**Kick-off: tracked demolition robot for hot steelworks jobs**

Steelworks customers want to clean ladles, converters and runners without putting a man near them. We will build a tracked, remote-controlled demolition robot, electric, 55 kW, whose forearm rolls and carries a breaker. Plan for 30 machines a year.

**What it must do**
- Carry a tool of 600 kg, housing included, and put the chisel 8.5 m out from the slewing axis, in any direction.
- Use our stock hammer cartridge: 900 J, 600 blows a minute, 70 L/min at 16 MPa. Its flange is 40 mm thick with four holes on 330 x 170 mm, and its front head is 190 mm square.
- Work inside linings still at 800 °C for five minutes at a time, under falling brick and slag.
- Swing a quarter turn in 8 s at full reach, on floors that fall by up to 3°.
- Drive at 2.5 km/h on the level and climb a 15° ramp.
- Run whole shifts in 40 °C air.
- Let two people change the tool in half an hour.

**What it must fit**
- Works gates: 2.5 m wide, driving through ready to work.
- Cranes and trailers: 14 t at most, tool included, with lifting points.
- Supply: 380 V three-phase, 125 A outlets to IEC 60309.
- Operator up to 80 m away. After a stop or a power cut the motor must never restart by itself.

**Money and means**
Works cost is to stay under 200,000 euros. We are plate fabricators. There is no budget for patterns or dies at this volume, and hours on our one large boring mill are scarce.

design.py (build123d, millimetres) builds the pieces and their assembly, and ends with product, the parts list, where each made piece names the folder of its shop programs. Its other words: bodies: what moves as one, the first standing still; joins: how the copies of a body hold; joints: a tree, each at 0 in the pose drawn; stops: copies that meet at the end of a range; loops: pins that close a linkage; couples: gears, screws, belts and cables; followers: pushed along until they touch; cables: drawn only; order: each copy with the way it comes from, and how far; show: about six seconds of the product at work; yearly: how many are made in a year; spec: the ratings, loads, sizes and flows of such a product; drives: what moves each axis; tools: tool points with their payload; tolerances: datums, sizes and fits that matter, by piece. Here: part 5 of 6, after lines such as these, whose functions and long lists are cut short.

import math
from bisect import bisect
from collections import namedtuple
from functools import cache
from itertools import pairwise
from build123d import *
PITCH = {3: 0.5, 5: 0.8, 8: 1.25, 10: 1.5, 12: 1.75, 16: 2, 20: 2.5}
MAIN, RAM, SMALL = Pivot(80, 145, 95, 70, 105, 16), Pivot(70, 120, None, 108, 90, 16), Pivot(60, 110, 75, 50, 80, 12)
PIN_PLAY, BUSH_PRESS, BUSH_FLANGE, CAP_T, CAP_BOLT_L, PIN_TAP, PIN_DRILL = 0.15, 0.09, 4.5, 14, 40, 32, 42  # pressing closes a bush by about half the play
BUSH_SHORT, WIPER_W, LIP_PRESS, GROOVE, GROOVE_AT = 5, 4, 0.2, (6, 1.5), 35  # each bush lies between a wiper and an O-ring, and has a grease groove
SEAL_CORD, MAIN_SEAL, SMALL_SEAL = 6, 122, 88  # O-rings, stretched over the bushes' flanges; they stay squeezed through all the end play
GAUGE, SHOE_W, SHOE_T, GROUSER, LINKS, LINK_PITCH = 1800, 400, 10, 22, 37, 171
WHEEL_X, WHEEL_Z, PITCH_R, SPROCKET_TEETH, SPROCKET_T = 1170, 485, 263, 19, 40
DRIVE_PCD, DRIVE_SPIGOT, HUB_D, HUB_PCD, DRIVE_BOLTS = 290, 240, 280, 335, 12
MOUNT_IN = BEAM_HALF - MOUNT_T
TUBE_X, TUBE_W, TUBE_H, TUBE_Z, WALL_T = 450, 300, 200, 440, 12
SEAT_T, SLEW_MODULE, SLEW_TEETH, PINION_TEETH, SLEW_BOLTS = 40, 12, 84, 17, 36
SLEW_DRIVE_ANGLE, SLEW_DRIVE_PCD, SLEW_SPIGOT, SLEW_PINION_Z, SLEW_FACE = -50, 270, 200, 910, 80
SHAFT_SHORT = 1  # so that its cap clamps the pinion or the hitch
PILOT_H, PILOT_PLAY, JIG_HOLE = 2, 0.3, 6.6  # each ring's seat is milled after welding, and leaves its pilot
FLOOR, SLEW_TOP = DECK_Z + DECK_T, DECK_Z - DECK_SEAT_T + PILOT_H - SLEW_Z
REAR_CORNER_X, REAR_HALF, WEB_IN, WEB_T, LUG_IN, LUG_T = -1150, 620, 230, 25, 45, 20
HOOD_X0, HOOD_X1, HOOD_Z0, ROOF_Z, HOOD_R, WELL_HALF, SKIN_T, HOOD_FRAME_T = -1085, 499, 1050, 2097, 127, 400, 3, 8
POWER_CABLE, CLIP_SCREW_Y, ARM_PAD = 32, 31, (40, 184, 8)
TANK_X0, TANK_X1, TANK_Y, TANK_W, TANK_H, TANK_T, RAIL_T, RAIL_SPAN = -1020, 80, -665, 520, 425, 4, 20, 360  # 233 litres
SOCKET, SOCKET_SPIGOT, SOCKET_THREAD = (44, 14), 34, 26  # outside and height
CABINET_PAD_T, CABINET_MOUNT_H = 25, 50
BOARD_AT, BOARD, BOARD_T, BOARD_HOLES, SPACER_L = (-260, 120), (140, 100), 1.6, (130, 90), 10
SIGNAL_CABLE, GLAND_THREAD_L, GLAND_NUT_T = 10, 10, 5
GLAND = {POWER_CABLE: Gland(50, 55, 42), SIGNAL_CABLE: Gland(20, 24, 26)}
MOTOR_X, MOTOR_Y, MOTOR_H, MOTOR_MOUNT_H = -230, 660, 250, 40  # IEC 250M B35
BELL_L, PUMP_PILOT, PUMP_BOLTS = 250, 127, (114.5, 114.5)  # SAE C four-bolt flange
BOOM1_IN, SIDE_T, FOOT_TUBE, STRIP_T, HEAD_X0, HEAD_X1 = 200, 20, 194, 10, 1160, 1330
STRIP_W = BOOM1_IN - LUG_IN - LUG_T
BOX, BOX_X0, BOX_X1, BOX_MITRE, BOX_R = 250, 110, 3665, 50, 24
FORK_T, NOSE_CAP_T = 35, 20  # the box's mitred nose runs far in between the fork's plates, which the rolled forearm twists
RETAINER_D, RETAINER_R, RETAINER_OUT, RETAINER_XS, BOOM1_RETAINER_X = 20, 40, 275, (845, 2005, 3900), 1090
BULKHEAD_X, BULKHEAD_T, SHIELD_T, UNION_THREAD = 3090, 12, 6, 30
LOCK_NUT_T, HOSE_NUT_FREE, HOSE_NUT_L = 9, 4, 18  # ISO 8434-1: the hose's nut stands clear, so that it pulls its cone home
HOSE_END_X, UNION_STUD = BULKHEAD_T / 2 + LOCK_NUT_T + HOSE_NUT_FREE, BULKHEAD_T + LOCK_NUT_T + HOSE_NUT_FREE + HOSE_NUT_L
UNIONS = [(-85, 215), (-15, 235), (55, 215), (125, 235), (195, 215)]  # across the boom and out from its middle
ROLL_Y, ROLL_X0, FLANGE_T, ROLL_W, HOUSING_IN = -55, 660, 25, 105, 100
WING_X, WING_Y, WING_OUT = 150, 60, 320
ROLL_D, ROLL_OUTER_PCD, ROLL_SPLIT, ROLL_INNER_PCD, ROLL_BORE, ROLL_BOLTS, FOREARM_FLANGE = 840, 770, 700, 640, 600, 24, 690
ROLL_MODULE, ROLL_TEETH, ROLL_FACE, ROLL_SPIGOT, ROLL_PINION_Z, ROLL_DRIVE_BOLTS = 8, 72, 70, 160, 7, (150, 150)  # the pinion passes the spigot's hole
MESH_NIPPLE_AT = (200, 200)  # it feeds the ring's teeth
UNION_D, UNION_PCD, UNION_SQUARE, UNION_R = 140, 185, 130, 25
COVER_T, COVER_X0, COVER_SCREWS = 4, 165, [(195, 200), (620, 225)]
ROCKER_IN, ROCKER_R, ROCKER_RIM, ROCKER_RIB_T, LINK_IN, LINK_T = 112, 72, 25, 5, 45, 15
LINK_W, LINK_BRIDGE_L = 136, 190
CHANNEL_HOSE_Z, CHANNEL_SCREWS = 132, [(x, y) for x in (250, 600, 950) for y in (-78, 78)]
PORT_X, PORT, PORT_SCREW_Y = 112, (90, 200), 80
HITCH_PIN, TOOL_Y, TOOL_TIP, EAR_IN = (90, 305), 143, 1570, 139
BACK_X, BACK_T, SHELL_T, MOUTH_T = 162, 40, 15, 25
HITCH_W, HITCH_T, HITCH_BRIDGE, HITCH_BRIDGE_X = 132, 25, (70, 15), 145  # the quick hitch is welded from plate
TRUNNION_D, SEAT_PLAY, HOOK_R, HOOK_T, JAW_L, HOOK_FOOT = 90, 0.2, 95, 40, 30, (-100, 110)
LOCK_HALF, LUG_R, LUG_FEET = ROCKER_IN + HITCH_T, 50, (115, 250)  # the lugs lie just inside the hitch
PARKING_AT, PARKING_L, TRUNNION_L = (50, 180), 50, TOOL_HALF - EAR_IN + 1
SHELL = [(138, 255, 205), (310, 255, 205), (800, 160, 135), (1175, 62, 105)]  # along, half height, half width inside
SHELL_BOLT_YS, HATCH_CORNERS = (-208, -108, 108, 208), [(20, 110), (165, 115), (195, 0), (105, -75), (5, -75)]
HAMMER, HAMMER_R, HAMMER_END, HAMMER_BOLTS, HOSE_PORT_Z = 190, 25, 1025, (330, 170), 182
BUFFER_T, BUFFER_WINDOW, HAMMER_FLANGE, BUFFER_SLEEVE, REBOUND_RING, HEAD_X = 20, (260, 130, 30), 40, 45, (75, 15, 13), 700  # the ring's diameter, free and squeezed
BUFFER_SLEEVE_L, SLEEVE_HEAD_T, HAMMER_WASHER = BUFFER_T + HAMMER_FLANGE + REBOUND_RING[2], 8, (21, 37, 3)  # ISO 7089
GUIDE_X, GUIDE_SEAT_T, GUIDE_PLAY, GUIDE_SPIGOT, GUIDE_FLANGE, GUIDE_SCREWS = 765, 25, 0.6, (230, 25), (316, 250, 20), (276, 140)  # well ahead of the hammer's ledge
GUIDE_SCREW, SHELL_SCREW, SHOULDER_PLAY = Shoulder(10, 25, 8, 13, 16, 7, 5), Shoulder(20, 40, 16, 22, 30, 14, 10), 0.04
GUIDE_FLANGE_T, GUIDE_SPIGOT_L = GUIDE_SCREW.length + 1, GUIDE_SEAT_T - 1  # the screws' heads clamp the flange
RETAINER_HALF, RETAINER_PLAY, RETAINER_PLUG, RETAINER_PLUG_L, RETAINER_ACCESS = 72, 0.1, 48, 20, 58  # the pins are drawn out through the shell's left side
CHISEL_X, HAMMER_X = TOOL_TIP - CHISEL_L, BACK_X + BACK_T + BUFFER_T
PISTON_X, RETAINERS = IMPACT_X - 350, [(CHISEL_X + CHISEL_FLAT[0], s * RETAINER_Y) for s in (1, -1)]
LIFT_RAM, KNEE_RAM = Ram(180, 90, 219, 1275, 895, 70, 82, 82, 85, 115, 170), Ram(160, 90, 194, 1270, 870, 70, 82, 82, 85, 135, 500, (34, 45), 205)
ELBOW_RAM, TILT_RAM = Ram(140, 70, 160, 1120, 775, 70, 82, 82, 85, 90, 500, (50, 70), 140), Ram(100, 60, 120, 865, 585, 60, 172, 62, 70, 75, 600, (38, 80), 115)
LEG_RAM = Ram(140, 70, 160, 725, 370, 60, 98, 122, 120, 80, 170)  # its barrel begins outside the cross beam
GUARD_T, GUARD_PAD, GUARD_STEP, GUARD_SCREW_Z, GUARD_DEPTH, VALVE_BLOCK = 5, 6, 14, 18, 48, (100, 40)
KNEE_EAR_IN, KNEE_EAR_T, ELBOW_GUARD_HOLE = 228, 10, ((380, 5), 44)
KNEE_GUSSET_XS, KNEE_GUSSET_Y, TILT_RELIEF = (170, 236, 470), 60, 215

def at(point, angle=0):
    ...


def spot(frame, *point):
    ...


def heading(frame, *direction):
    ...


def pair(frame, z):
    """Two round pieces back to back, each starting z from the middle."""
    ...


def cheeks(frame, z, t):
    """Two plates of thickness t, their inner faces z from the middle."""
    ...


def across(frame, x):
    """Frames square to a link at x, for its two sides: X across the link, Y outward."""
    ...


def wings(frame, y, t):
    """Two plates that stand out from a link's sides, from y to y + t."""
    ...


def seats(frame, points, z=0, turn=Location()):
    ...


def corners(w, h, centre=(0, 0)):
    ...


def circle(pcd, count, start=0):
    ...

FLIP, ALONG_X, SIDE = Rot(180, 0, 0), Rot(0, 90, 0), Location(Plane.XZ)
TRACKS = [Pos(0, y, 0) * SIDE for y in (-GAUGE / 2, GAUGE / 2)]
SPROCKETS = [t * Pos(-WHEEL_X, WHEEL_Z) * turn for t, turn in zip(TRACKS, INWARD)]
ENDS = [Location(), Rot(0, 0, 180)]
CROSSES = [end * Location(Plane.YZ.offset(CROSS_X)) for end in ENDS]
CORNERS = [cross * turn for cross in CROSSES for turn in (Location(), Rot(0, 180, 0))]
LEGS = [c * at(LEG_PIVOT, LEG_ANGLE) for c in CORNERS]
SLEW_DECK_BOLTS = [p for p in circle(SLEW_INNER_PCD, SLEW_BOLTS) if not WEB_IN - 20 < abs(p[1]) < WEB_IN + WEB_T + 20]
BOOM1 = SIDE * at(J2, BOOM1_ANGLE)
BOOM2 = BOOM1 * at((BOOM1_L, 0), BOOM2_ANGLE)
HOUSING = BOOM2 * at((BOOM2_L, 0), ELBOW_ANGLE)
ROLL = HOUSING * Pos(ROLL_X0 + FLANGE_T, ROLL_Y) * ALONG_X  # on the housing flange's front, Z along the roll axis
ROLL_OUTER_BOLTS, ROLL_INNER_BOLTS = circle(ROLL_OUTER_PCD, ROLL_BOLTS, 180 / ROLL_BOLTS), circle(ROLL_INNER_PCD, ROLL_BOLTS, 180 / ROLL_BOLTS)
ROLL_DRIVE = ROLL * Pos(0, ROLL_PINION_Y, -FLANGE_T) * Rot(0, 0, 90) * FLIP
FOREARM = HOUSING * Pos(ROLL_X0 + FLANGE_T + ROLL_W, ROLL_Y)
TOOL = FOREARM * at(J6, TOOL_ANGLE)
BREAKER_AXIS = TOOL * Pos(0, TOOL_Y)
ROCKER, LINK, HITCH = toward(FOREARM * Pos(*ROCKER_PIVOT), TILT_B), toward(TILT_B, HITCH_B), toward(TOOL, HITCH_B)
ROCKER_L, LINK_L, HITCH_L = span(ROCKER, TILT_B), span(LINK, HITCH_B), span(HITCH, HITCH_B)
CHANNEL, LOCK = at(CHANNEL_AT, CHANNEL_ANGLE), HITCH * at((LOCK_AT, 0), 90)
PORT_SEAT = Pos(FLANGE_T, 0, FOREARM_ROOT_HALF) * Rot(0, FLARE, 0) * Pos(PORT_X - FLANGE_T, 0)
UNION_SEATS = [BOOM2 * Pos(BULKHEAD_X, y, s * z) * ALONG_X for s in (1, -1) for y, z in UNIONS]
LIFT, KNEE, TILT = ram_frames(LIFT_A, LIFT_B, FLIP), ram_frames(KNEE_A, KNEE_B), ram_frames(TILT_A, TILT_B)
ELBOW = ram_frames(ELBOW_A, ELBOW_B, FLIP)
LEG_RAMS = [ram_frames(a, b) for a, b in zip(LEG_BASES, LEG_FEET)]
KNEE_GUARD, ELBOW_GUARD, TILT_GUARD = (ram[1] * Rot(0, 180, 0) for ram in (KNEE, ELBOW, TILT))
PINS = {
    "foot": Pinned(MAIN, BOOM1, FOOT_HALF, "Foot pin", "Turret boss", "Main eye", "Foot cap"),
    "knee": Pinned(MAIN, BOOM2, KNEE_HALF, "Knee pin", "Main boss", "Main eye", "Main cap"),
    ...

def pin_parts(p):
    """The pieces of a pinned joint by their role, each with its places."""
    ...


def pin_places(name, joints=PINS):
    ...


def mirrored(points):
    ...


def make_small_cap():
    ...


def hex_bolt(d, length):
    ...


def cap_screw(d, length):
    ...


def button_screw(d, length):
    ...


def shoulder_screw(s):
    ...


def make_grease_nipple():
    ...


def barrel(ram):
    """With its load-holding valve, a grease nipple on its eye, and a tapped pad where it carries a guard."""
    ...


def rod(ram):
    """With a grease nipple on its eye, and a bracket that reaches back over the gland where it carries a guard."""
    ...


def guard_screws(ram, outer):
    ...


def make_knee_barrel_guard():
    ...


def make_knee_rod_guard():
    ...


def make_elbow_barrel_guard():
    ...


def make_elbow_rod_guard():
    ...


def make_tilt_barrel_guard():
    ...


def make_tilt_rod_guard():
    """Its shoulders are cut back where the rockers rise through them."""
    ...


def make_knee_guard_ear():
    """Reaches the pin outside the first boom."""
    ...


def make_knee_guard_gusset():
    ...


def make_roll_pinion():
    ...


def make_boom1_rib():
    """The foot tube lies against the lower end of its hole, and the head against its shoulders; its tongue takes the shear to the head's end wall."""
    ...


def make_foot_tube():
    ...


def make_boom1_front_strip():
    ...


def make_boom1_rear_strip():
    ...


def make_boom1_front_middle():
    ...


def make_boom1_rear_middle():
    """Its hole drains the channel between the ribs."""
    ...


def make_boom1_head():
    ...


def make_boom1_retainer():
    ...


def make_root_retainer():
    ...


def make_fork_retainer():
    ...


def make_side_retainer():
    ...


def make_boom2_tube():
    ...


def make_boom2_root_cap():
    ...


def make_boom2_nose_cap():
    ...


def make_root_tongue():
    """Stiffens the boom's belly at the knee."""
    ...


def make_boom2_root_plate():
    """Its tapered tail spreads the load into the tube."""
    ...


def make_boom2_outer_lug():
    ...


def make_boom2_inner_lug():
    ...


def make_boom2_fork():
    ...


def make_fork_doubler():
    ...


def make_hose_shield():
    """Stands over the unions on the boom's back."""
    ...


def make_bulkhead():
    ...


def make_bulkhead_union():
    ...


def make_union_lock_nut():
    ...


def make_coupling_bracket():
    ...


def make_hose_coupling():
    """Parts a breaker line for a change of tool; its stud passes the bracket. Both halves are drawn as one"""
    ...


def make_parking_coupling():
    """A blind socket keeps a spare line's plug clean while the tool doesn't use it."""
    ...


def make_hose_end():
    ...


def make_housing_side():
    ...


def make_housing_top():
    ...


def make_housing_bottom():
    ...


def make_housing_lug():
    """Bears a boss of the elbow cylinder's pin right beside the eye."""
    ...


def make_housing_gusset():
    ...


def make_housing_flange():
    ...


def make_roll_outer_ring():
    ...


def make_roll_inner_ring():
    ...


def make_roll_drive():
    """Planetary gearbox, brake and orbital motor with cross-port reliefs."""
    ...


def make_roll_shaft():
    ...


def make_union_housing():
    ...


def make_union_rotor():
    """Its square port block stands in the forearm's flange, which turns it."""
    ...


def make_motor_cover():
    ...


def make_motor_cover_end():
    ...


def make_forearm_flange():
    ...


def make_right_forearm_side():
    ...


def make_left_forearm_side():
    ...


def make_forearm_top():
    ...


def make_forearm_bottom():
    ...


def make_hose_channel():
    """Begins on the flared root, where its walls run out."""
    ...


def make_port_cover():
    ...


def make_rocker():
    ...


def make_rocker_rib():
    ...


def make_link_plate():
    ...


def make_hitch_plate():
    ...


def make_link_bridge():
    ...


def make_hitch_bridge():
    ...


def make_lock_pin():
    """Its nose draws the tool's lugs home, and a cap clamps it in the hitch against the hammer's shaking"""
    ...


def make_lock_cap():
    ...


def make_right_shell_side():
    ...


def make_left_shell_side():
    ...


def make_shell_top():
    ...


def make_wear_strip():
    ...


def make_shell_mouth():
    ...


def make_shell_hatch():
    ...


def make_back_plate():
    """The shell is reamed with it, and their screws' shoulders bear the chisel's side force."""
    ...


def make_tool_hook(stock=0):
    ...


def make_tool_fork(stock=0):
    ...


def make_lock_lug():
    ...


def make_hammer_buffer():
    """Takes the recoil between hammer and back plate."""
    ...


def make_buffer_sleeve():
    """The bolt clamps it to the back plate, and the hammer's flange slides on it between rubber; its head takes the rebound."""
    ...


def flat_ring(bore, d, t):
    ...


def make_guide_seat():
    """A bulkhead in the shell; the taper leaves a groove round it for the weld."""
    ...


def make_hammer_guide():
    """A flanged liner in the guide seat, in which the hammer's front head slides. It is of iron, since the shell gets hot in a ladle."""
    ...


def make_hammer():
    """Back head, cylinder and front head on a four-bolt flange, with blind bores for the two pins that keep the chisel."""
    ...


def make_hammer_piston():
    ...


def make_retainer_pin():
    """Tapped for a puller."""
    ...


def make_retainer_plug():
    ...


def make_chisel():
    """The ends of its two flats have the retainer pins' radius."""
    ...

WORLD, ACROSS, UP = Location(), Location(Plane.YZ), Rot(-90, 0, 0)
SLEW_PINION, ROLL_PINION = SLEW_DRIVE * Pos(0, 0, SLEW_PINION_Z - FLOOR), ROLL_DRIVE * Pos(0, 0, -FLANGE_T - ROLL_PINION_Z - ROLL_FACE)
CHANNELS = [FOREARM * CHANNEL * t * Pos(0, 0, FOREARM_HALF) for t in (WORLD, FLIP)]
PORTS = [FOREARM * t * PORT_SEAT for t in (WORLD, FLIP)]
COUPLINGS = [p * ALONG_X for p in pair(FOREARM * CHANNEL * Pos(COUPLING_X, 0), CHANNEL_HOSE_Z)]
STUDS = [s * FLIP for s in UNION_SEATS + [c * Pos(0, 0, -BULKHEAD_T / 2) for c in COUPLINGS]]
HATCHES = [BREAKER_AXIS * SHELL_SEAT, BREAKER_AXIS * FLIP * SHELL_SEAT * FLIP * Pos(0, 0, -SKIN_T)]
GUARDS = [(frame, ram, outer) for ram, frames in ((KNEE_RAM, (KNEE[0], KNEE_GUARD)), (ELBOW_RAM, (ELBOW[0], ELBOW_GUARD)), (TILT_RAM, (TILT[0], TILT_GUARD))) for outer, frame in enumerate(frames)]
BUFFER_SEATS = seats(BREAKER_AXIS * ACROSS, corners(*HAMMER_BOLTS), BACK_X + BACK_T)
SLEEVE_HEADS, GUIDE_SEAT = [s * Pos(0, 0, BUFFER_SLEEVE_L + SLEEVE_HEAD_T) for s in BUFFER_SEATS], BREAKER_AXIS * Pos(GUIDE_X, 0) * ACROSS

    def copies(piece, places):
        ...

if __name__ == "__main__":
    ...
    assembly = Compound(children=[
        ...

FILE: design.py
        *copies(make_boom1_rib(), cheeks(BOOM1, LUG_IN, LUG_T)),  # First boom rib
        BOOM1 * make_foot_tube(),  # Foot tube-1
        *copies(make_boom1_front_strip(), cheeks(BOOM1, LUG_IN + LUG_T, STRIP_W)),  # Front strip
        *copies(make_boom1_rear_strip(), cheeks(BOOM1, LUG_IN + LUG_T, STRIP_W)),  # Rear strip
        BOOM1 * Pos(0, 0, -LUG_IN) * make_boom1_front_middle(),  # Front middle strip-1
        BOOM1 * Pos(0, 0, -LUG_IN) * make_boom1_rear_middle(),  # Rear middle strip-1
        BOOM1 * make_boom1_head(),  # First boom head-1
        *copies(make_boom1_retainer(), across(BOOM1, BOOM1_RETAINER_X)),  # First boom retainer
        LIFT[0] * barrel(LIFT_RAM),  # Lift barrel-1
        LIFT[1] * rod(LIFT_RAM),  # Lift rod-1

        BOOM2 * make_boom2_tube(),  # Second boom tube-1
        BOOM2 * Pos(BOX_X0 - WALL_T, 0) * ACROSS * make_boom2_root_cap(),  # Root cap-1
        BOOM2 * at((BOX_X1, 0), -BOX_MITRE) * ACROSS * make_boom2_nose_cap(),  # Nose cap-1
        *copies(make_boom2_root_plate(), cheeks(BOOM2, BOX / 2, SIDE_T)),  # Root plate
        *copies(make_boom2_outer_lug(), cheeks(BOOM2, BOX / 2, SIDE_T)),  # Outer lug
        *copies(make_boom2_inner_lug(), cheeks(BOOM2, LUG_IN, LUG_T)),  # Inner lug
        *copies(make_boom2_fork(), cheeks(BOOM2, BOX / 2, FORK_T)),  # Fork plate
        *copies(make_fork_doubler(), cheeks(BOOM2, BOX / 2 + FORK_T, WALL_T)),  # Fork doubler
        BOOM2 * make_hose_shield(),  # Hose shield-1
        *copies(make_bulkhead(), [p * Pos(0, 0, -BULKHEAD_T / 2) for p in across(BOOM2, BULKHEAD_X)]),  # Bulkhead
        across(BOOM2, RETAINER_XS[0])[0] * make_root_retainer(),  # Root retainer-1
        across(BOOM2, RETAINER_XS[1])[0] * make_side_retainer(),  # Side retainer-1
        *copies(make_fork_retainer(), across(BOOM2, RETAINER_XS[2])),  # Fork retainer
        BOOM2 * Pos(0, -BOX / 2) * Rot(90, 0, 0) * make_root_tongue(),  # Root tongue-1
        *copies(make_bulkhead_union(), [s * Pos(0, 0, BULKHEAD_T / 2) for s in UNION_SEATS]),  # Bulkhead union
        *copies(make_union_lock_nut(), [s * Pos(0, 0, BULKHEAD_T / 2) for s in STUDS]),  # Union lock nut
        *copies(make_hose_end(), [s * Pos(0, 0, HOSE_END_X) for s in STUDS]),  # Hose end
        KNEE[0] * barrel(KNEE_RAM),  # Knee barrel-1
        KNEE[1] * rod(KNEE_RAM),  # Knee rod-1
        KNEE[0] * make_knee_barrel_guard(),  # Knee barrel guard-1
        KNEE_GUARD * make_knee_rod_guard(),  # Knee rod guard-1
        *copies(make_knee_guard_ear(), cheeks(KNEE_GUARD, KNEE_EAR_IN, KNEE_EAR_T)),  # Knee guard ear
        *copies(make_knee_guard_gusset(), wings(KNEE_GUARD, KNEE_GUSSET_Y, KNEE_EAR_T)),  # Knee guard gusset
        ELBOW[0] * barrel(ELBOW_RAM),  # Elbow barrel-1
        ELBOW[1] * rod(ELBOW_RAM),  # Elbow rod-1
        ELBOW[0] * make_elbow_barrel_guard(),  # Elbow barrel guard-1
        ELBOW_GUARD * make_elbow_rod_guard(),  # Elbow rod guard-1
        *copies(button_screw(10, 16), [frame * p for frame, ram, outer in GUARDS for p in guard_screws(ram, outer)]),  # Guard screw

        *copies(make_housing_side(), cheeks(HOUSING, HOUSING_IN, SIDE_T)),  # Housing side
        HOUSING * make_housing_top(),  # Housing top-1
        HOUSING * make_housing_bottom(),  # Housing bottom-1
        *copies(make_housing_lug(), cheeks(HOUSING, LUG_IN, LUG_T)),  # Housing lug
        *copies(make_housing_gusset(), wings(HOUSING, WING_Y, WALL_T)),  # Housing gusset
        ROLL * Pos(0, 0, -FLANGE_T) * make_housing_flange(),  # Housing flange-1
        ROLL * make_roll_outer_ring(),  # Roll outer ring-1
        ROLL * make_roll_inner_ring(),  # Roll inner ring-1
        *copies(cap_screw(16, 55), seats(ROLL, ROLL_OUTER_BOLTS, -FLANGE_T, FLIP)),  # Housing bolt
        *copies(cap_screw(16, 55), seats(ROLL, ROLL_INNER_BOLTS, ROLL_W + FLANGE_T)),  # Forearm bolt
        ROLL_DRIVE * make_roll_drive(),  # Roll drive-1
        ROLL_DRIVE * make_roll_shaft(),  # Roll shaft-1
        ROLL_PINION * make_roll_pinion(),  # Roll pinion-1
        ROLL_PINION * FLIP * make_small_cap(),  # Roll pinion cap-1
        ROLL_PINION * FLIP * Pos(0, 0, CAP_T) * hex_bolt(SMALL.bolt, CAP_BOLT_L),  # Roll pinion bolt-1
        *copies(cap_screw(12, 40), seats(ROLL_DRIVE, corners(*ROLL_DRIVE_BOLTS), 18)),  # Roll drive bolt
        ROLL * Pos(*MESH_NIPPLE_AT, -FLANGE_T) * FLIP * make_grease_nipple(),  # Mesh nipple-1
        ROLL * make_union_housing(),  # Union housing-1
        ROLL * make_union_rotor(),  # Union rotor-1
        *copies(cap_screw(12, 40), seats(ROLL, circle(UNION_PCD, 4, 45), 18)),  # Union bolt
        HOUSING * make_motor_cover(),  # Motor cover-1
        HOUSING * Pos(COVER_X0, 0) * ACROSS * make_motor_cover_end(),  # Motor cover end-1
        *copies(button_screw(8, 16), [p for s in COVER_SCREWS for p in pair(HOUSING * Pos(*s), HOUSING_IN + SIDE_T + COVER_T)]),  # Motor cover screw

        ROLL * Pos(0, 0, ROLL_W) * make_forearm_flange(),  # Forearm flange-1
        FOREARM * make_right_forearm_side(),  # Right forearm side-1
        FOREARM * make_left_forearm_side(),  # Left forearm side-1
        FOREARM * make_forearm_top(),  # Forearm top-1
        FOREARM * make_forearm_bottom(),  # Forearm bottom-1
        *copies(make_hose_channel(), CHANNELS),  # Hose channel
        *copies(button_screw(8, 16), [p for c in CHANNELS for p in seats(c, CHANNEL_SCREWS, SKIN_T)]),  # Channel screw
        *copies(make_coupling_bracket(), [c * Pos(0, 0, -BULKHEAD_T) for c in COUPLINGS]),  # Coupling bracket
        *copies(make_hose_coupling(), COUPLINGS),  # Hose coupling
        *copies(make_port_cover(), PORTS),  # Port cover
        *copies(button_screw(8, 16), [p for c in PORTS for p in seats(c, [(0, -PORT_SCREW_Y), (0, PORT_SCREW_Y)], SKIN_T)]),  # Port screw
        TILT[0] * barrel(TILT_RAM),  # Tilt barrel-1
        TILT[1] * rod(TILT_RAM),  # Tilt rod-1
        TILT[0] * make_tilt_barrel_guard(),  # Tilt barrel guard-1
        TILT_GUARD * make_tilt_rod_guard(),  # Tilt rod guard-1
        *copies(make_rocker(), cheeks(ROCKER, ROCKER_IN, SIDE_T)),  # Rocker
        *copies(make_rocker_rib(), cheeks(ROCKER, ROCKER_IN + SIDE_T, ROCKER_RIB_T)),  # Rocker rib
        *copies(make_link_plate(), cheeks(LINK, LINK_IN, LINK_T)),  # Link plate
        *copies(make_link_bridge(), [LINK * Pos(LINK_L / 2, y) * UP for y in (LINK_W / 2 - STRIP_T - 3, 3 - LINK_W / 2)]),  # Link bridge
        *copies(make_hitch_plate(), cheeks(HITCH, ROCKER_IN, HITCH_T)),  # Hitch plate
        HITCH * Pos(HITCH_BRIDGE_X, HITCH_W / 2 - HITCH_BRIDGE[1]) * UP * make_hitch_bridge(),  # Hitch bridge-1
        LOCK * make_lock_pin(),  # Lock pin-1
        LOCK * Pos(0, 0, LOCK_HALF) * make_lock_cap(),  # Lock cap-1
        LOCK * Pos(0, 0, LOCK_HALF + CAP_T) * hex_bolt(SMALL.bolt, CAP_BOLT_L),  # Lock bolt-1

        BREAKER_AXIS * Pos(BACK_X, 0) * ACROSS * make_back_plate(),  # Back plate-1
        *copies(make_tool_hook(), cheeks(TOOL, EAR_IN, HOOK_T)),  # Tool hook
        *copies(make_tool_fork(), cheeks(TOOL, EAR_IN, SIDE_T)),  # Tool fork
        *copies(make_lock_lug(), cheeks(TOOL, ROCKER_IN - HITCH_T - 2, HITCH_T)),  # Lock lug
        *copies(make_parking_coupling(), seats(BREAKER_AXIS * ACROSS, [PARKING_AT, *mirrored([PARKING_AT])], BACK_X, FLIP)),  # Parking coupling
        BREAKER_AXIS * Pos(BACK_X + BACK_T, 0) * ACROSS * make_hammer_buffer(),  # Hammer buffer-1
        GUIDE_SEAT * make_guide_seat(),  # Guide seat-1
        GUIDE_SEAT * make_hammer_guide(),  # Hammer guide-1
        *copies(shoulder_screw(GUIDE_SCREW), seats(GUIDE_SEAT, corners(*GUIDE_SCREWS), -GUIDE_FLANGE_T, FLIP)),  # Guide screw
        BREAKER_AXIS * make_hammer(),  # Hammer-1
        BREAKER_AXIS * Pos(PISTON_X, 0) * ALONG_X * make_hammer_piston(),  # Hammer piston-1
        BREAKER_AXIS * Pos(CHISEL_X, 0) * ALONG_X * make_chisel(),  # Chisel-1
        *copies(make_retainer_pin(), seats(BREAKER_AXIS, RETAINERS)),  # Retainer pin
        *copies(make_retainer_plug(), seats(BREAKER_AXIS, RETAINERS, -RETAINER_HALF - RETAINER_PLAY, FLIP)),  # Retainer plug
        *copies(make_buffer_sleeve(), [s * FLIP for s in SLEEVE_HEADS]),  # Buffer sleeve
        *copies(flat_ring(BUFFER_SLEEVE, *REBOUND_RING[:2]), [s * Pos(0, 0, BUFFER_T + HAMMER_FLANGE) for s in BUFFER_SEATS]),  # Rebound ring
        *copies(flat_ring(*HAMMER_WASHER), SLEEVE_HEADS),  # Hammer washer
        *copies(hex_bolt(20, 120), [s * Pos(0, 0, HAMMER_WASHER[2]) for s in SLEEVE_HEADS]),  # Hammer bolt
        BREAKER_AXIS * make_right_shell_side(),  # Right shell side-1
        BREAKER_AXIS * make_left_shell_side(),  # Left shell side-1
        *copies(make_shell_top(), [BREAKER_AXIS, BREAKER_AXIS * FLIP]),  # Shell top
        *copies(make_wear_strip(), [BREAKER_AXIS, BREAKER_AXIS * FLIP]),  # Wear strip
        BREAKER_AXIS * Pos(SHELL[-1][0] + 3.1, 0) * ACROSS * make_shell_mouth(),  # Shell mouth-1
        *copies(shoulder_screw(SHELL_SCREW), [p for y in SHELL_BOLT_YS for p in pair(BREAKER_AXIS * Pos(BACK_X + BACK_T / 2, y), SHELL[0][2] + SHELL_T)]),  # Shell bolt
        *copies(make_shell_hatch(), HATCHES),  # Shell hatch
        *copies(button_screw(8, 16), seats(HATCHES[0], HATCH_CORNERS, SKIN_T) + seats(HATCHES[1], HATCH_CORNERS, 0, FLIP)),  # Shell hatch screw
    ])


# What each piece is

RED, BLACK, GREY, STEEL = "#f04a3c paint", "#17181b paint", "light grey paint", "zinc steel"
S355, S235 = "structural steel S355", "mild steel S235"
PIECES = {}


def made(material, finish, names):
    for name in names.split(", "):
        PIECES[name] = {"folder": name.lower().replace(" ", "_"), "material": material, "finish": finish}


def bought(name, what, finish, kg, threads=(), material="steel"):
    PIECES[name] = {"bought": what, "finish": finish, "material": material, "grams": round(kg * 1000, 1), "threads": list(threads)}


def thread(d, places, depth, male=False, pitch=None):
    """Threads that run from each place down its Z."""
    return [{"male": male, "d": d, "pitch": pitch or PITCH[d], "from": p.position, "to": spot(p, 0, 0, -depth)} for p in places]


made(S355, BLACK, "Frame web, Cross tube, Frame gusset, Lashing lug, Frame wall, Belly plate, Frame top, Frame nose, Ring seat, Cross beam back, Cross beam front, Cross beam cover, Cross beam floor, Cross beam wall, Track beam, Left track beam, Roller plate, "
     "Beam end, Drive mount, Drive rib, Idler guard, Idler tie, Guide bar, Swivel stay, Deck, Deck seat, Turret web, Turret wall, Lift lug, Lift rib, Back plate, Tool fork, Lock lug, Lock cap")
made("wear steel 450 HB", BLACK, "Tool hook")
made(S235, BLACK, "Frame hatch, Beam cover, Hood frame, Roof arch, Roof bar, Well post, Well wall, Hood rail, Cleat pad, Louvre frame, Tank front end, Counterweight, Tank body, Tank end, Tank lid, Tank baffle, Cover pad, Tank cover, Tank rail, Filter pad, Cabinet pad, Cable arm, Rear wall, Rear roof, Rear slope, "
     "Right pod wall, Right pod top, Right pod chin, Right pod floor, Left pod wall, Left pod top, Left pod chin, Left pod floor, Louvre, Louvre cheek, Knee barrel guard, Knee rod guard, "
     "Knee guard ear, Knee guard gusset, Elbow barrel guard, Elbow rod guard, Tilt barrel guard, Tilt rod guard, Port cover, Cooler duct")
made(S355, RED, "Leg side, Leg back, Leg belly, Leg end, Sole, Foot pad, Flap boss, Main boss, Main eye, Ram boss, Long ram boss, Small boss, Small eye, Main cap, Ram cap, Small cap, "
     "First boom side, Knee doubler, First boom rib, Foot tube, Front strip, Rear strip, Front middle strip, Rear middle strip, First boom head, Second boom tube, Root cap, Nose cap, Root plate, Root tongue, "
     "Outer lug, Inner lug, Fork plate, Fork doubler, Bulkhead, Housing side, Housing top, Housing bottom, Housing lug, Housing gusset, Housing flange, Forearm flange, Right forearm side, "
     "Left forearm side, Forearm top, Forearm bottom, Coupling bracket, Rocker, Rocker rib, Link plate, Link bridge, Right shell side, Left shell side, Shell top, Wear strip, Shell mouth, Guide seat")
made(S235, RED, "Flap, Cable arm pad, Filter hatch, Right hood, Left hood, Right hood slope, Left hood slope, First boom retainer, Root retainer, Side retainer, Fork retainer, Hose shield, Motor cover, Motor cover end, Hose channel, Shell hatch")
made(S355, GREY, "Hitch plate, Hitch bridge, Hitch boss, Trunnion")
made(S235, GREY, "Cabinet body, Cabinet rear end, Cabinet front end, Mounting plate, Door frame, Door land, Cabinet door")
made("alloy steel 42CrMo4", "steel", "Foot pin, Knee pin, Elbow pin, Ram pin, Long ram pin, Leg pin, Leg base pin, Leg foot pin, Tilt pin, Rocker pin, Hitch pin, Tool pin, Lock pin, Retainer pin")
made("alloy steel 42CrMo4", "blackened steel", "Chisel, Buffer sleeve")
made("phosphor bronze", "bronze", "Main bush, Small bush")
made("rubber NBR", "black rubber", "Tank gasket, Filter gasket, Hammer buffer")
made("ductile iron", "cast iron", "Hammer guide")
made("FR4", "green plastic", "Control board")
for name, shape, finish in (
    ("Turret boss", "Main boss", BLACK), ("Lift boss", "Ram boss", BLACK), ("Frame boss", "Small boss", BLACK), ("Frame eye", "Small eye", BLACK),
    ("Hatch pad", "Cleat pad", RED), ("Foot cap", "Main cap", BLACK), ("Slew pinion cap", "Ram cap", BLACK), ("Roll pinion cap", "Small cap", BLACK), ("Black cap", "Small cap", BLACK), ("Bright cap", "Small cap", GREY),
):
    PIECES[name] = {**PIECES[shape], "finish": finish}

# Bolts from M12 are of grade 10.9, their washers of 300 HV, and every screw goes in with thread locker.
for size, names in {
    "ISO4017 M10x16": "Cabinet bolt", "ISO4017 M10x20": "Tank cover bolt", "ISO4017 M10x25": "Stand bolt", "ISO4017 M10x30": "Filter bolt", "ISO4017 M10x40": "Pod bolt", "ISO4017 M12x25": "Leg valve bolt, Hatch bolt, Earth bolt",
    "ISO4017 M12x30": "Stay bolt, Cooler bolt, Main valve bolt", "ISO4017 M12x35": "Tensioner bolt", "ISO4017 M12x40": "Leg cap bolt, Lock bolt, Roll pinion bolt, Swivel bolt, Pump bolt", "ISO4017 M12x45": "Roller bolt",
    "ISO4017 M16x40": "Plain cap bolt, Slew pinion bolt", "ISO4017 M16x45": "Travel motor bolt, Tank bolt", "ISO4017 M16x65": "Bell bolt", "ISO4017 M16x70": "Sprocket bolt",
    "ISO4017 M20x55": "Motor bolt", "ISO4017 M20x70": "Counterweight bolt", "ISO4017 M20x80": "Deck bolt", "ISO4017 M20x120": "Hammer bolt", "ISO7089 M20": "Hammer washer", "ISO4017 M20x130": "Ring bolt",
    "ISO4762 M12x40": "Roll drive bolt, Union bolt", "ISO4762 M16x50": "Slew drive bolt", "ISO4762 M16x55": "Housing bolt, Forearm bolt", "ISO4762 M16x80": "Pad bolt",
    "ISO7380 M3x6": "Board screw", "ISO7380 M5x10": "Switchgear screw", "ISO7380 M5x12": "Door screw, Door earth screw", "ISO7380 M8x12": "Hood screw", "ISO7380 M8x25": "Roof screw", "ISO7380 M10x16": "Guard screw, Beam cover screw",
    "ISO7380 M10x20": "Well screw", "ISO4762 M8x40": "Cleat screw", "ISO4032 M8": "Louvre nut",
    "ISO7380 M8x16": "Cable arm screw, Clip screw, Hood top screw, Filter hatch screw, Louvre screw, Rear screw, Motor cover screw, Channel screw, Port screw, Shell hatch screw", "ISO4032 M5": "Door earth nut", "ISO4032 M16": "Pad nut, Bell nut",
}.items():
    for name in names.split(", "):
        PIECES[name] = {"bought": size, "finish": "blackened steel" if size.startswith("ISO4762") or name in ("Sprocket bolt", "Roller bolt", "Stand bolt") else STEEL}

# The oil is a fire-resistant ester (HFDU): pump, seals, hoses and all else that it touches are ordered for it.
O, YZ = Location(), Location(Plane.YZ)
for name, kg in (("Roller axle", 4), ("Roller", 13)):
    bought(name, "sealed track roller 130, double flange", BLACK, kg)
for name, kg in (("Top roller stand", 6), ("Top roller", 7)):
    bought(name, "sealed carrier roller 100 on its stand", BLACK, kg)
for name, kg in (("Tensioner", 41), ("Idler yoke", 24), ("Idler", 70)):
    bought(name, "track idler with yoke, recoil spring and grease tensioner with its fill and bleed valve", BLACK, kg)
for name, d, kg in (("Main cap bolt", MAIN.bolt, 0.09), ("Small cap bolt", SMALL.bolt, 0.05)):
    bought(name, f"greaseable hexagon bolt M{d}x{CAP_BOLT_L} with flush nipple DIN 3405", STEEL, kg, thread(d, [O], CAP_BOLT_L, True))
for name, size, kg in (("Main", MAIN, 0.2), ("Ram", RAM, 0.17), ("Small", SMALL, 0.15)):
    bought(f"{name} sleeve", f"slit expansion sleeve for a pivot pin of {size.d}", STEEL, kg)
for name, size, seal in (("Main", MAIN, MAIN_SEAL), ("Small", SMALL, SMALL_SEAL)):
    bought(f"{name} wiper", f"pin dust wiper {size.d} x {size.seat} x {WIPER_W}, NBR", "black rubber", 0.01, material="rubber NBR")
    PIECES[f"{name} seal"] = {"bought": f"ORING {seal}x{SEAL_CORD}", "finish": "black rubber", "material": "rubber NBR"}
TRAVEL = "two-speed hydraulic travel motor 56 cc with planetary gearbox 53:1 and spring brake"
bought("Travel motor", TRAVEL, BLACK, 75, thread(16, seats(O, circle(DRIVE_PCD, DRIVE_BOLTS), MOUNT_IN), 24))
bought("Travel hub", TRAVEL, BLACK, 65, thread(16, seats(O, circle(HUB_PCD, DRIVE_BOLTS), SPROCKET_T / 2, FLIP), 30))
bought("Sprocket", "cast steel track sprocket, 19 teeth, pitch 171", BLACK, 40)
bought("Track chain", f"steel track chain, pitch {LINK_PITCH}, {LINKS} triple-grouser shoes of {SHOE_W}", "#2b2c30 paint", 575)
bought("Leg valve", "load-sensing hydraulic valve bank, 4 sections, 24 V CAN", "dark grey paint", 22)
bought("Main valve", "load-sensing proportional hydraulic valve bank, 10 sections, 150 L/min, 24 V CAN", "dark grey paint", 58)
bought("Flap screw", "shoulder screw 16 x 6, M12", STEEL, 0.07, thread(12, [O], 18, True))
for name, ram, barrel_kg, rod_kg in (("Leg", LEG_RAM, 39, 23), ("Lift", LIFT_RAM, 132, 72), ("Knee", KNEE_RAM, 96, 66), ("Elbow", ELBOW_RAM, 56, 41), ("Tilt", TILT_RAM, 28, 21)):
    what = f"hydraulic cylinder {ram.bore}/{ram.rod} x {ram.stroke}, 25 MPa, with greased eyes and load-holding valve"
    screws = [[p * Pos(0, 0, -GUARD_T) for p in guard_screws(ram, outer)] if name not in ("Leg", "Lift") else [] for outer in (0, 1)]
    bought(f"{name} barrel", what, BLACK, barrel_kg, thread(10, screws[0], 14))
    bought(f"{name} rod", what, "chrome", rod_kg, thread(10, [Rot(0, 180, 0) * p for p in screws[1]], 14))
SWIVEL = "hydraulic centre swivel, 9 passages, with slip ring for 24 V and CAN"
bought("Swivel housing", SWIVEL, "dark grey paint", 30)
bought("Swivel spindle", SWIVEL, "steel", 45)
SLEW_RING = "four-point ball slewing bearing 1032, 84 outside teeth of module 12, sealed"
bought("Slew outer ring", SLEW_RING, "steel", 150)
bought("Slew inner ring", SLEW_RING, "blackened steel", 150, thread(20, seats(O, SLEW_DECK_BOLTS, SLEW_TOP), 45))
SLEW_MOTOR = "hydraulic slew motor 90 cc with planetary gearbox 24:1, spring brake and anti-rebound valves"
bought("Slew drive", SLEW_MOTOR, "dark grey paint", 85)
bought("Slew shaft", SLEW_MOTOR, "steel", 10, thread(16, [Pos(0, 0, SLEW_PINION_Z - FLOOR + SHAFT_SHORT) * FLIP], PIN_TAP))
bought("Slew pinion", f"hardened slewing pinion, module {SLEW_MODULE}, {PINION_TEETH} teeth, splined ISO 14 8x62x68", "steel", 18)
bought("Roll pinion", f"hardened slewing pinion, module {ROLL_MODULE}, {PINION_TEETH} teeth, splined ISO 14 8x46x50", "steel", 6.8)
ROLL_RING = "four-point ball slewing bearing 840, 72 inside teeth of module 8, sealed"
bought("Roll outer ring", ROLL_RING, "#a4a9b0 paint", 122, thread(16, seats(O, ROLL_OUTER_BOLTS, -PILOT_H, FLIP), 35))
bought("Roll inner ring", ROLL_RING, "steel", 88, thread(16, seats(O, ROLL_INNER_BOLTS, ROLL_W + PILOT_H), 35))
ROLL_MOTOR = "hydraulic orbital motor 160 cc with planetary gearbox 6:1, spring brake and cross-port reliefs"
bought("Roll drive", ROLL_MOTOR, "dark grey paint", 38)
bought("Roll shaft", ROLL_MOTOR, "steel", 5, thread(12, [Pos(0, 0, -FLANGE_T - ROLL_PINION_Z - ROLL_FACE + SHAFT_SHORT) * FLIP], PIN_TAP))
bought("Mesh nipple", "grease nipple DIN 71412 A, M8", STEEL, 0.005, thread(8, [O], 5.5, True))
for name, kg in (("Union housing", 24), ("Union rotor", 33)):
    bought(name, "hydraulic rotary union, 6 passages, 25 MPa", "steel", kg)
for name, kg, finish in (("Cooler", 32, "aluminium"), ("Fan", 2, "black plastic")):
    bought(name, "oil cooler 12 kW with fan motor 24 V 120 W", finish, kg, material="aluminium")
MAIN_MOTOR = "induction motor IEC 250M B35, 380 V 55 kW, 1478 rpm"
bought("Motor stator", MAIN_MOTOR, "#3f6288 paint", 300)
bought("Motor rotor", MAIN_MOTOR, "steel", 120)
bought("Coupling", "keyed jaw coupling, size 65, bores 65 and 38.1", "steel", 9)
bought("Bell housing", "bell housing, IEC 550 flange to SAE C", "aluminium", 18, thread(12, seats(YZ, corners(*PUMP_BOLTS), BELL_L), 22), "aluminium")
for name, kg in (("Pump", 52), ("Pump shaft", 12)):
    bought(name, "variable axial piston pump 100 cc, load sensing with power limit, 25 MPa", "dark grey paint", kg)
for name, d, high, m, kg in (("Motor mount", 90, MOTOR_MOUNT_H, 20, 0.9), ("Cabinet mount", 50, CABINET_MOUNT_H, 10, 0.2)):
    bought(name, f"bonded anti-vibration mount {d} x {high}, M{m}", "black rubber", kg, thread(m, [O], 1.5 * m, True) + thread(m, [Pos(0, 0, high)], 1.5 * m))
bought("Return filter", "tank-top return filter 200 L/min with breather, level and temperature sensor", "aluminium", 6, material="aluminium")
SUCTION_UNIT = "flanged suction strainer 200 L/min with ball valve DN 50 and stem extension"
bought("Suction valve", SUCTION_UNIT, "aluminium", 4, material="aluminium")
bought("Suction lever", SUCTION_UNIT, "steel", 1.4)
bought("Tank socket", "weld-in socket M26x1.5", "steel", 0.13, thread(SOCKET_THREAD, [Pos(0, 0, SOCKET[1])], SOCKET[1] + TANK_T, pitch=1.5))
bought("Drain plug", "screw plug DIN 910 M26x1.5 with sealing ring", STEEL, 0.12, thread(SOCKET_THREAD, [O], 16, True, 1.5))
for name, d, kg, nut_kg in (("Large", POWER_CABLE, 0.3, 0.035), ("Small", SIGNAL_CABLE, 0.04, 0.01)):
    m = GLAND[d].thread
    bought(f"{name} gland", f"cable gland M{m}x1.5 with strain relief, IP68", "brass", kg, thread(m, [O], GLAND_THREAD_L, True, 1.5), "brass")
    bought(f"{name} gland nut", f"gland lock nut M{m}x1.5", "brass", nut_kg, thread(m, [Pos(0, 0, GLAND_NUT_T)], GLAND_NUT_T, pitch=1.5), "brass")
bought("Door earth washer", "serrated lock washer DIN 6798 A 5.3", STEEL, 0.0003)
bought("Earth washer", "serrated lock washer DIN 6798 A 13", STEEL, 0.0015)
bought("Cable clip", "rubber-lined cable clip DIN 3016, 32 x 20", STEEL, 0.04)
bought("Cable cleat", "two-bolt cable cleat IEC 61914 for 30 to 34 mm, rubber-lined", "aluminium", 0.16, material="aluminium")
bought("Grommet", "oval rubber grommet 121 x 56 for 3 mm sheet", "black rubber", 0.02, material="rubber")
bought("Door gasket", "self-adhesive EPDM foam sealing strip 15 x 6", "black rubber", 0.04, material="foam")
for name, what, kg in (("Motor breaker", "motor circuit breaker 400 V 125 A", 2.2), ("Contactor", "contactor 400 V 115 A, coil 380 V AC, with mirror contact and overload relay", 3.6),
                       ("Power supply", "power supply 400 V to 24 V 480 W", 2), ("Safety relay", "two-channel safety relay 24 V 8 A, monitored reset", 0.3),
                       ("Phase monitor", "phase sequence monitor 400 V", 0.15), ("Radio receiver", "radio remote control receiver 24 V, CAN, 100 m, with stop and start relays", 0.8),
                       ("Branch fuse", "three-pole miniature circuit breaker 400 V 6 A", 0.35), ("Earth terminal", "earth terminal block, 6 ways to 35 mm2", 0.2),
                       ("Circuit protector", "electronic circuit breaker 24 V, three channels of 2 A, 6 A and 12 A", 0.2),
                       ("Coil relay", "contactor relay 400 V 6 A, coil 24 V 3 W, positively driven contacts", 0.25)):
    bought(name, what, "grey plastic", kg, material="PC")
for name, what, finish in (("Signal lamp", "signal lamp 22 mm, 24 V", "red plastic"), ("Push button", "push button 22 mm, 24 V", "green plastic"),
                           ("Stop button", "emergency stop button 22 mm, two channels", "red plastic"), ("Key switch", "key selector switch 22 mm, 24 V: off, local, remote", "black plastic"),
                           ("Buzzer", "panel buzzer 22 mm, 24 V", "black plastic"), ("Main switch", "door handle of the motor circuit breaker, 22 mm, with its shaft", "black plastic"),
                           ("Antenna", "flat antenna 433 MHz on an M22 stud", "black plastic")):
    bought(name, what, finish, 0.06, thread(22, [O], 45, True, 1), "PC")
for name in ("Panel nut", "Antenna nut"):
    bought(name, "panel nut M22x1", "black plastic", 0.004, thread(22, [Pos(0, 0, 6)], 6, pitch=1), "PA6")
bought("Board spacer", "hexagon spacer M3 x 10, male and female", "brass", 0.002, thread(3, [O], 5, True) + thread(3, [Pos(0, 0, SPACER_L)], 7), "brass")
for name, finish, kg in (("Supply connector", "white plastic", 1.4), ("Locking ring", "#8c2228 plastic", 0.2), ("Supply plug", "white plastic", 1.2)):
    bought(name, "IEC 60309 plug and connector 400 V 125 A", finish, kg, material="PA6")
bought("Bulkhead union", "hydraulic bulkhead union 20S, M30x2, with hose end", STEEL, 0.7, thread(UNION_THREAD, [O], UNION_STUD, True, 2))
bought("Union lock nut", "bulkhead lock nut ISO 8434-1, M30x2", STEEL, 0.05, thread(UNION_THREAD, [FLIP], LOCK_NUT_T, pitch=2))
bought("Hose end", "hydraulic hose end with swivel nut 20S, M30x2", STEEL, 0.6, thread(UNION_THREAD, [FLIP], HOSE_NUT_L, pitch=2))
bought("Hose coupling", "flat-face hydraulic quick coupling ISO 16028 DN 19 with bulkhead stud 20S, M30x2", STEEL, 1.2, thread(UNION_THREAD, [O], UNION_STUD, True, 2))
bought("Parking coupling", "blind parking socket ISO 16028 DN 6, M16, with the hose's plug", STEEL, 0.2, thread(16, [O], 16, True))
bought("Rebound ring", "rubber buffer ring 75 x 45 x 15", "black rubber", 0.05, material="rubber NR")
for name, screw, kg in (("Guide screw", GUIDE_SCREW, 0.03), ("Shell bolt", SHELL_SCREW, 0.2)):
    what = f"shoulder screw ISO 7379 {screw.d} x {screw.length}, M{screw.thread}, grade 12.9"
    bought(name, what, "blackened steel", kg, thread(screw.thread, [Pos(0, 0, -screw.length)], screw.thread_l, True))
BREAKER_UNIT = "hydraulic hammer (percussion cylinder) 900 J, 600 blows a minute, 70 L/min at 16 MPa"
bought("Hammer", BREAKER_UNIT, "dark grey paint", 205, thread(RETAINER_PLUG, seats(O, RETAINERS, -HAMMER / 2, FLIP), HAMMER / 2 - RETAINER_HALF - RETAINER_PLAY, pitch=1.5))
bought("Retainer plug", "socket screw plug M48x1.5", "blackened steel", 0.2, thread(RETAINER_PLUG, [Pos(0, 0, RETAINER_PLUG_L)], RETAINER_PLUG_L, True, 1.5))
bought("Hammer piston", BREAKER_UNIT, "steel", 20)


# How it goes together. Each step also says which body the copies belong to, and what they are joined to.

BODIES, JOINS = {"frame": []}, []
X, Y, Z = (1, 0, 0), (0, 1, 0), (0, 0, 1)
BACK, DOWN, FAR, BELOW = (-1, 0, 0), (0, -1, 0), (0, 0, -1), (0, 0, -1)
TRACK_BEAMS = ["Track beam-1", "Left track beam-1"]


def run(name, count, k=0):
    """The k-th run of count copies."""
    return [f"{name}-{k * count + n + 1}" for n in range(count)]


def one(name, k=0):
    return run(name, 1, k)


def two(name, k=0):
    return run(name, 2, k)


def at_pin(joint, role):
    """The copies that play this role at a pinned joint."""
    name, places = pin_parts(PINS[joint])[role]
    before = len(pin_places(name, list(PINS)[:list(PINS).index(joint)]))
    return [f"{name}-{before + n + 1}" for n in range(len(places))]


def put(body, copies, way=None, frame=O, travel=600, weld=(), press=(), glue=(), then=None):
    for b, names in zip(body, ([c] for c in copies)) if isinstance(body, tuple) else [(body, copies)]:
        BODIES.setdefault(b, []).extend(c for c in names if c[0] != "@")
    JOINS.extend([c, other, kind] for c in copies for kind, others in (("weld", weld), ("press", press), ("glue", glue)) for other in others)
    if then:
        return [{"put": copies, "path": [heading(frame, *way) * travel, *[heading(frame, *move) for move in then]]}]
    return [{"put": copies, **({"from": heading(frame, *way), "travel": travel} if way else {})}]


def sides(body, copies, frame, travel=300, weld=(), press=()):
    """Two copies, one from each side of a link; of each pair that they are joined to, each takes the one on its side."""
    mine = lambda lists, s: [names[s % len(names)] for names in lists]
    return [step for s, way in enumerate((Z, FAR)) for step in put(body, [copies[s]], way, frame, travel, mine(weld, s), mine(press, s))]


def group(name, steps, way=None, frame=O, travel=1500, then=None):
    return [{"group": name, "steps": steps}, *put("frame", ["@" + name], way, frame, travel, then=then)]


def welded_in(body, role, joints, *plates):
    return [step for joint in joints for step in sides(body, at_pin(joint, role), PINS[joint].frame, weld=plates)]


def bushed(body, *joints):
    seated = (("wiper", "eye"), ("bush", "eye"), ("seal", "bush"))
    return [step for joint in joints for role, seat in seated for step in sides(body, at_pin(joint, role), PINS[joint].frame, press=[at_pin(joint, seat)])]


def pin_in(body, joint, way=Z):
    return put(body, at_pin(joint, "pin"), way, PINS[joint].frame, 2 * PINS[joint].half + 40)


def capped(body, joint):
    sleeves = sides(body, at_pin(joint, "sleeve"), PINS[joint].frame, 45, press=[at_pin(joint, "boss")])
    return sleeves + [step for role, travel in (("cap", 40), ("bolt", 50)) for step in sides(body, at_pin(joint, role), PINS[joint].frame, travel)]


def pinned(body, joint, way=Z):
    """The pin belongs to the link in whose bosses its sleeves lock it."""
    return pin_in(body, joint, way) + capped(body, joint)


def track_beam(k):
    t, beam, guards, ends = TRACKS[k], [TRACK_BEAMS[k]], two("Idler guard", k), two("Beam end", k)
    return [
        *put("frame", beam), *put("frame", one("Roller plate", k), BELOW, weld=beam),
        *put("frame", ends[:1], X, weld=beam + one("Roller plate", k)), *put("frame", ends[1:], BACK, weld=beam + one("Roller plate", k)),
        *put("frame", one("Drive mount", k), BACK, weld=ends[1:]), *sides("frame", guards, t, weld=[ends[:1]]),
        *[s for n in (0, 1) for side in (0, 1) for s in put("frame", [two("Guide bar", 2 * k + n)[side]], X, weld=[guards[side]])],
        *[s for n in (0, 1) for s in sides("frame", two("Guide bar", 4 + 2 * k + n), t, weld=[guards])],
        *put("frame", one("Idler tie", 2 * k), Z, weld=guards + ends[:1]), *put("frame", one("Idler tie", 2 * k + 1), BELOW, weld=guards + ends[:1]),
    ]


def cross_beam(k):
    back, front, walls = one("Cross beam back", k), one("Cross beam front", k), two("Cross beam wall", k)
    covers = one("Cross beam cover", k) + one("Cross beam floor", k)
    steps = put("frame", back) + put("frame", covers, Z, CROSSES[k], weld=back) + put("frame", walls, Z, CROSSES[k], weld=back + covers)
    steps += put("frame", front, Z, CROSSES[k], weld=covers + walls)
    for n, plates in ((2 * k + 1, front + back), (2 * k + 2, back + front)):
        steps += welded_in("frame", "eye", [f"leg {n}"], plates) + welded_in("frame", "boss", [f"leg {n} base"], plates)
    return steps


def lower_frame():
    webs, tubes, top = two("Frame web"), two("Cross tube"), one("Frame top")
    steps = put("frame", webs[:1]) + put("frame", two("Belly plate"), Y, weld=webs[:1]) + put("frame", webs[1:], Y, weld=two("Belly plate"))
    steps += put("frame", tubes, Y, travel=1700, weld=webs) + [step for k in (0, 1) for step in put("frame", one("Frame wall", k), Z, weld=webs + tubes[k:k + 1])]
    steps += put("frame", top, Z, weld=webs + two("Frame wall")) + put("frame", one("Ring seat"), Z, weld=top)
    steps += put("frame", two("Frame nose"), Z, weld=webs + top)
    for k in (0, 1):
        steps += sides("frame", two("Frame gusset", k), SIDE, 500, weld=[webs, tubes[k:k + 1]]) + sides("frame", two("Lashing lug", k), ENDS[k] * SIDE, weld=[webs[::-1] if k else webs])
        steps += group(f"cross beam {k + 1}", cross_beam(k), Z, CROSSES[k])
        JOINS.extend([f"Cross beam back-{k + 1}", other, "weld"] for other in webs + one("Frame nose", k) + one("Belly plate", k))
    for k in (0, 1):
        steps += group(f"track beam {k + 1}", track_beam(k), FAR, SPROCKETS[k])
        JOINS.extend([TRACK_BEAMS[k], tube, "weld"] for tube in tubes)
        steps += [step for n, way in enumerate((Z, BELOW)) for step in put("frame", one("Drive rib", 2 * k + n), way, weld=one("Drive mount", k) + tubes[1:])]
    return steps + bushed("frame", "leg 1", "leg 2", "leg 3", "leg 4")


def running_gear(k):
    s, wheel = SPROCKETS[k], f"sprocket {k + 1}"
    steps = [step for n in range(7 * k, 7 * k + 7) for step in put(("frame", f"roller {n + 1}"), one("Roller axle", n) + one("Roller", n), BELOW, travel=200)]
    steps += put("frame", run("Roller bolt", 28, k), BELOW, travel=80)
    steps += [step for n in (2 * k, 2 * k + 1) for step in put(("frame", f"top roller {n + 1}"), one("Top roller stand", n) + one("Top roller", n), Z)]
    return steps + [
        *put("frame", run("Stand bolt", 8, k), Z, travel=200),
        *put(("frame", wheel), one("Travel motor", k) + one("Travel hub", k), FAR, s), *put("frame", run("Travel motor bolt", DRIVE_BOLTS, k), Z, s, 210, then=[(0, -900 if k else 900, 0)]),
        *put(wheel, one("Sprocket", k), FAR, s), *put(wheel, run("Sprocket bolt", DRIVE_BOLTS, k), FAR, s, 200),
        *put(("frame", f"yoke {k + 1}", f"idler {k + 1}"), one("Tensioner", k) + one("Idler yoke", k) + one("Idler", k), X, travel=1200),
        *put("frame", run("Tensioner bolt", 4, k), X, travel=60),
        {**put("frame", one("Track chain", k))[0], "in_place": "wound"},  # laid round the wheels open, and closed by its master pin
        *put("frame", one("Beam cover", k), FAR, s), *put("frame", two("Beam cover screw", k), FAR, s, 40),
    ]


def outrigger(k):
    leg, f, plates, sole, outward = f"leg {k + 1}", LEGS[k], two("Leg side", k), one("Sole", k), FAR if k % 2 else Z
    weldment = [
        *put(leg, one("Leg belly", k)), *sides(leg, plates, f, weld=[one("Leg belly", k)]), *put(leg, sole, BELOW, weld=plates),
        *put(leg, one("Leg end", k), X, CORNERS[k], weld=plates), *put(leg, one("Leg back", k), Y, f, weld=plates),
        *welded_in(leg, "boss", [leg, f"{leg} foot"], plates), *sides(leg, two("Flap boss", k), f, weld=[plates]),
        *put(leg, one("Foot pad", k), BELOW), *put(leg, run("Pad bolt", 4, k), BELOW, travel=130), *put(leg, run("Pad nut", 4, k), Z, travel=40),
    ]
    return [
        *put((f"leg barrel {k + 1}", f"leg rod {k + 1}"), one("Leg barrel", k) + one("Leg rod", k), X, LEG_RAMS[k][0]), *pinned("frame", f"{leg} base", outward),
        *group(leg, weldment, X, f), *pinned(leg, leg, outward), *pinned(leg, f"{leg} foot", outward),
        *put(f"flap {k + 1}", one("Flap", k), Y, f), *sides(leg, two("Flap screw", k), f, 40),
    ]


def turret_frame():
    deck, webs, wall, lugs = one("Deck"), two("Turret web"), one("Turret wall"), two("Lift lug")
    return [
        *put("turret", deck), *put("turret", one("Deck seat"), BELOW, weld=deck), *put("turret", wall, Z, weld=deck), *put("turret", lugs, Z, weld=deck + wall), *welded_in("turret", "boss", ["lift base"], lugs),
        *put("turret", webs, Z, weld=deck + wall), *welded_in("turret", "boss", ["foot"], webs), *put("turret", one("Lift rib"), Z, weld=deck + webs + lugs),
        *put("turret", two("Hood frame") + run("Well post", 4), Z, travel=1000, weld=deck), *put("turret", one("Roof arch"), Z, weld=webs),
        *put("turret", one("Counterweight"), Z), *put("turret", run("Counterweight bolt", 6), BELOW, travel=90),
        *put("turret", run("Cable clip", 3), Z), *put("turret", run("Clip screw", 3), Z, travel=60),
        *put("turret", one("Earth washer"), Z, travel=60), *put("turret", one("Earth bolt"), Z, travel=60),
        *put(("turret", "slew pinion"), ["Slew drive-1", "Slew shaft-1"], Z), *put("turret", run("Slew drive bolt", 8), Z, travel=80),
        *put("slew pinion", one("Slew pinion"), BELOW), *put("slew pinion", one("Slew pinion cap"), BELOW), *put("slew pinion", one("Slew pinion bolt"), BELOW),
    ]


def first_boom():
    b, f, tube, ribs, plates, doublers = "first boom", BOOM1, one("Foot tube"), two("First boom rib"), two("First boom side"), two("Knee doubler")
    return [
        *put(b, tube), *sides(b, ribs, f, weld=[tube]),
        *put(b, one("Front middle strip"), DOWN, f, weld=ribs + tube), *put(b, one("Rear middle strip"), Y, f, weld=ribs + tube),
        *sides(b, plates, f, weld=[tube]), *[s for n in (0, 1) for s in put(b, [doublers[n]], X, f, 900, weld=[plates[n]])], *welded_in(b, "boss", ["lift eye", "knee eye"], ribs, plates),
        *[s for name, way in (("Front strip", DOWN), ("Rear strip", Y)) for n in (0, 1) for s in put(b, one(name, n), way, f, weld=[ribs[n], plates[n]] + tube)],
        *put(b, one("First boom head"), X, f, 900, weld=doublers + ribs + two("Front strip") + two("Rear strip")), *welded_in(b, "eye", ["foot"], plates), *welded_in(b, "boss", ["knee"], plates, doublers),
        *sides(b, two("First boom retainer"), f, weld=[plates]), *bushed(b, "foot"),
    ]


def second_boom():
    b, f, tube = "second boom", BOOM2, one("Second boom tube")
    roots, inner, outer, forks, doublers = (two(n) for n in ("Root plate", "Inner lug", "Outer lug", "Fork plate", "Fork doubler"))
    return [
        *put(b, tube), *put(b, one("Root cap"), BACK, f, weld=tube), *put(b, one("Nose cap"), X, f, weld=tube), *put(b, inner, DOWN, f, weld=tube),
        *[s for plates in (roots, outer, forks) for s in sides(b, plates, f, weld=[tube])], *sides(b, doublers, f, weld=[forks]),
        *welded_in(b, "eye", ["knee"], roots), *welded_in(b, "boss", ["elbow"], forks, doublers), *welded_in(b, "boss", ["knee base", "elbow base"], inner, outer),
        *put(b, one("Hose shield"), Y, f, weld=tube), *sides(b, two("Bulkhead"), f, weld=[tube, one("Hose shield")]),
        *put(b, one("Root retainer"), DOWN, f, weld=tube), *put(b, one("Side retainer"), Y, f, weld=tube + outer),
        *put(b, one("Root tongue"), DOWN, f, weld=tube), *[s for n, way in enumerate((Z, FAR)) for s in put(b, one("Fork retainer", n), way, f, weld=[doublers[n]])], *bushed(b, "knee"),
        *put(b, run("Bulkhead union", 10), X, f, 60), *put(b, run("Union lock nut", 10), BACK, f, 60), *put(b, run("Hose end", 10), BACK, f, 60),
        *put(("knee barrel", "knee rod"), ["Knee barrel-1", "Knee rod-1"], Y, KNEE[0]), *pin_in(b, "knee base"),
        *put(("elbow barrel", "elbow rod"), ["Elbow barrel-1", "Elbow rod-1"], Y, ELBOW[0]), *pin_in(b, "elbow base"), *guard_steps("Elbow", 1, ELBOW[0]), *capped(b, "elbow base"),
    ]


def guard_steps(name, k, barrel_frame, outer_half=None):
    """Both halves of the k-th guard, from its back."""
    a, b = f"{name.lower()} barrel", f"{name.lower()} rod"
    return [
        *put(a, one(f"{name} barrel guard"), Y, barrel_frame, 300), *put(a, two("Guard screw", 2 * k), Y, barrel_frame, 40),
        *(outer_half or put(b, one(f"{name} rod guard"), Y, barrel_frame, 300)), *put(b, two("Guard screw", 2 * k + 1), Y, barrel_frame, 40),
    ]


def knee_guard():
    channel, gussets = one("Knee rod guard"), two("Knee guard gusset")
    steps = put("knee rod", channel) + sides("knee rod", gussets, KNEE_GUARD, weld=[channel]) + sides("knee rod", two("Knee guard ear"), KNEE_GUARD, weld=[gussets])
    return group("knee guard", steps, Y, KNEE_GUARD, 500)


def forearm():
    b, f, flange, walls, plates = "forearm", FOREARM, one("Forearm flange"), ["Forearm top-1", "Forearm bottom-1"], ["Right forearm side-1", "Left forearm side-1"]
    return [
        *put(b, flange), *put(b, walls, X, f, weld=flange), *sides(b, plates, f, weld=[flange, walls[:1], walls[1:]]),
        *welded_in(b, "boss", ["tilt base"], plates), *welded_in(b, "eye", ["rocker", "tool"], plates), *sides(b, two("Coupling bracket"), f, weld=[plates]), *bushed(b, "rocker", "tool"),
        *put(b, two("Hose coupling"), X, f * CHANNEL, 60), *[s for name in ("Union lock nut", "Hose end") for s in put(b, two(name, len(UNIONS)), BACK, f * CHANNEL, 60)],
    ]


def ring_bolts(body, name, way):
    """Half of the roll ring's bolts from each side."""
    half = lambda s: [c for c, (x, y) in zip(run(name, ROLL_BOLTS), ROLL_OUTER_BOLTS) if x * s < 0]
    return [step for s in (1, -1) for step in put(body, half(s), way, HOUSING, 58, then=[(0, 0, 600 * s)])]


def third_arm():
    b, f, flange, plates, lugs = "roll housing", HOUSING, one("Housing flange"), two("Housing side"), two("Housing lug")
    cover = put(b, one("Motor cover")) + put(b, one("Motor cover end"), BACK, f, weld=one("Motor cover"))
    motor = put((b, "roll pinion"), ["Roll drive-1", "Roll shaft-1"]) + [s for name in ("Roll pinion", "Roll pinion cap", "Roll pinion bolt") for s in put("roll pinion", one(name), X, f)]
    return [
        *put(b, flange), *put(b, one("Housing top"), BACK, f, weld=flange), *put(b, one("Housing bottom"), DOWN, f, weld=flange), *put(b, lugs, DOWN, f, weld=flange + one("Housing bottom")),
        *sides(b, plates, f, weld=[flange, one("Housing top"), one("Housing bottom")]), *sides(b, two("Housing gusset"), f, weld=[flange, plates]),
        *welded_in(b, "eye", ["elbow"], plates), *welded_in(b, "boss", ["elbow eye"], plates, lugs), *bushed(b, "elbow"),
        *put((b, "forearm"), ["Union housing-1", "Union rotor-1"], X, f), *put(b, run("Union bolt", 4), X, f, 200),
        *put((b, "forearm"), ["Roll outer ring-1", "Roll inner ring-1"], X, f),
        *ring_bolts(b, "Housing bolt", BACK),
        *group("forearm", forearm(), X, f), *ring_bolts("forearm", "Forearm bolt", X),
        *group("roll drive", motor, BACK, f, 160, then=[(0, 500, 0)]), *put(b, run("Roll drive bolt", 4), BACK, f, 80), *put(b, one("Mesh nipple"), BACK, f, 40),
        *group("motor cover", cover, Y, f), *[s for k in (0, 1) for s in sides(b, two("Motor cover screw", k), f, 40)],
        *sides("forearm", two("Hose channel"), f), *sides("forearm", two("Port cover"), f),
        *[s for k, t in enumerate((O, FLIP)) for s in put("forearm", run("Channel screw", 6, k), Z, FOREARM * t, 40) + put("forearm", two("Port screw", k), Z, FOREARM * t * PORT_SEAT, 40)],
    ]


def linkage():
    f, links, hitches, bridges = FOREARM, two("Link plate"), two("Hitch plate"), two("Link bridge")
    link = put("link", links[:1]) + put("link", bridges, FAR, f, weld=links[:1]) + put("link", links[1:], FAR, f, weld=bridges)
    link += welded_in("link", "eye", ["tilt eye", "hitch"], links) + bushed("link", "tilt eye", "hitch")
    hitch = put("tool", one("Hitch bridge")) + sides("tool", hitches, f, weld=[one("Hitch bridge")]) + welded_in("tool", "boss", ["tool", "hitch"], hitches)
    steps = put(("tilt barrel", "tilt rod"), ["Tilt barrel-1", "Tilt rod-1"], Y, f) + pin_in("forearm", "tilt base")
    steps += group("hitch", hitch, X, f) + group("link", link, Y, LINK) + pinned("tool", "tool") + pinned("tool", "hitch")
    for n, way in enumerate((Z, FAR)):
        plate, rib, bosses = one("Rocker", n), one("Rocker rib", n), [at_pin(joint, "boss")[n] for joint in ("tilt eye", "rocker")]
        steps += group(f"rocker {n + 1}", put("rocker", plate) + put("rocker", rib, way, f, weld=plate) + put("rocker", bosses, way, f, weld=plate + rib), way, f)
    return steps + pinned("rocker", "rocker") + pin_in("rocker", "tilt eye") + guard_steps("Tilt", 2, TILT[0]) + capped("forearm", "tilt base") + capped("rocker", "tilt eye")
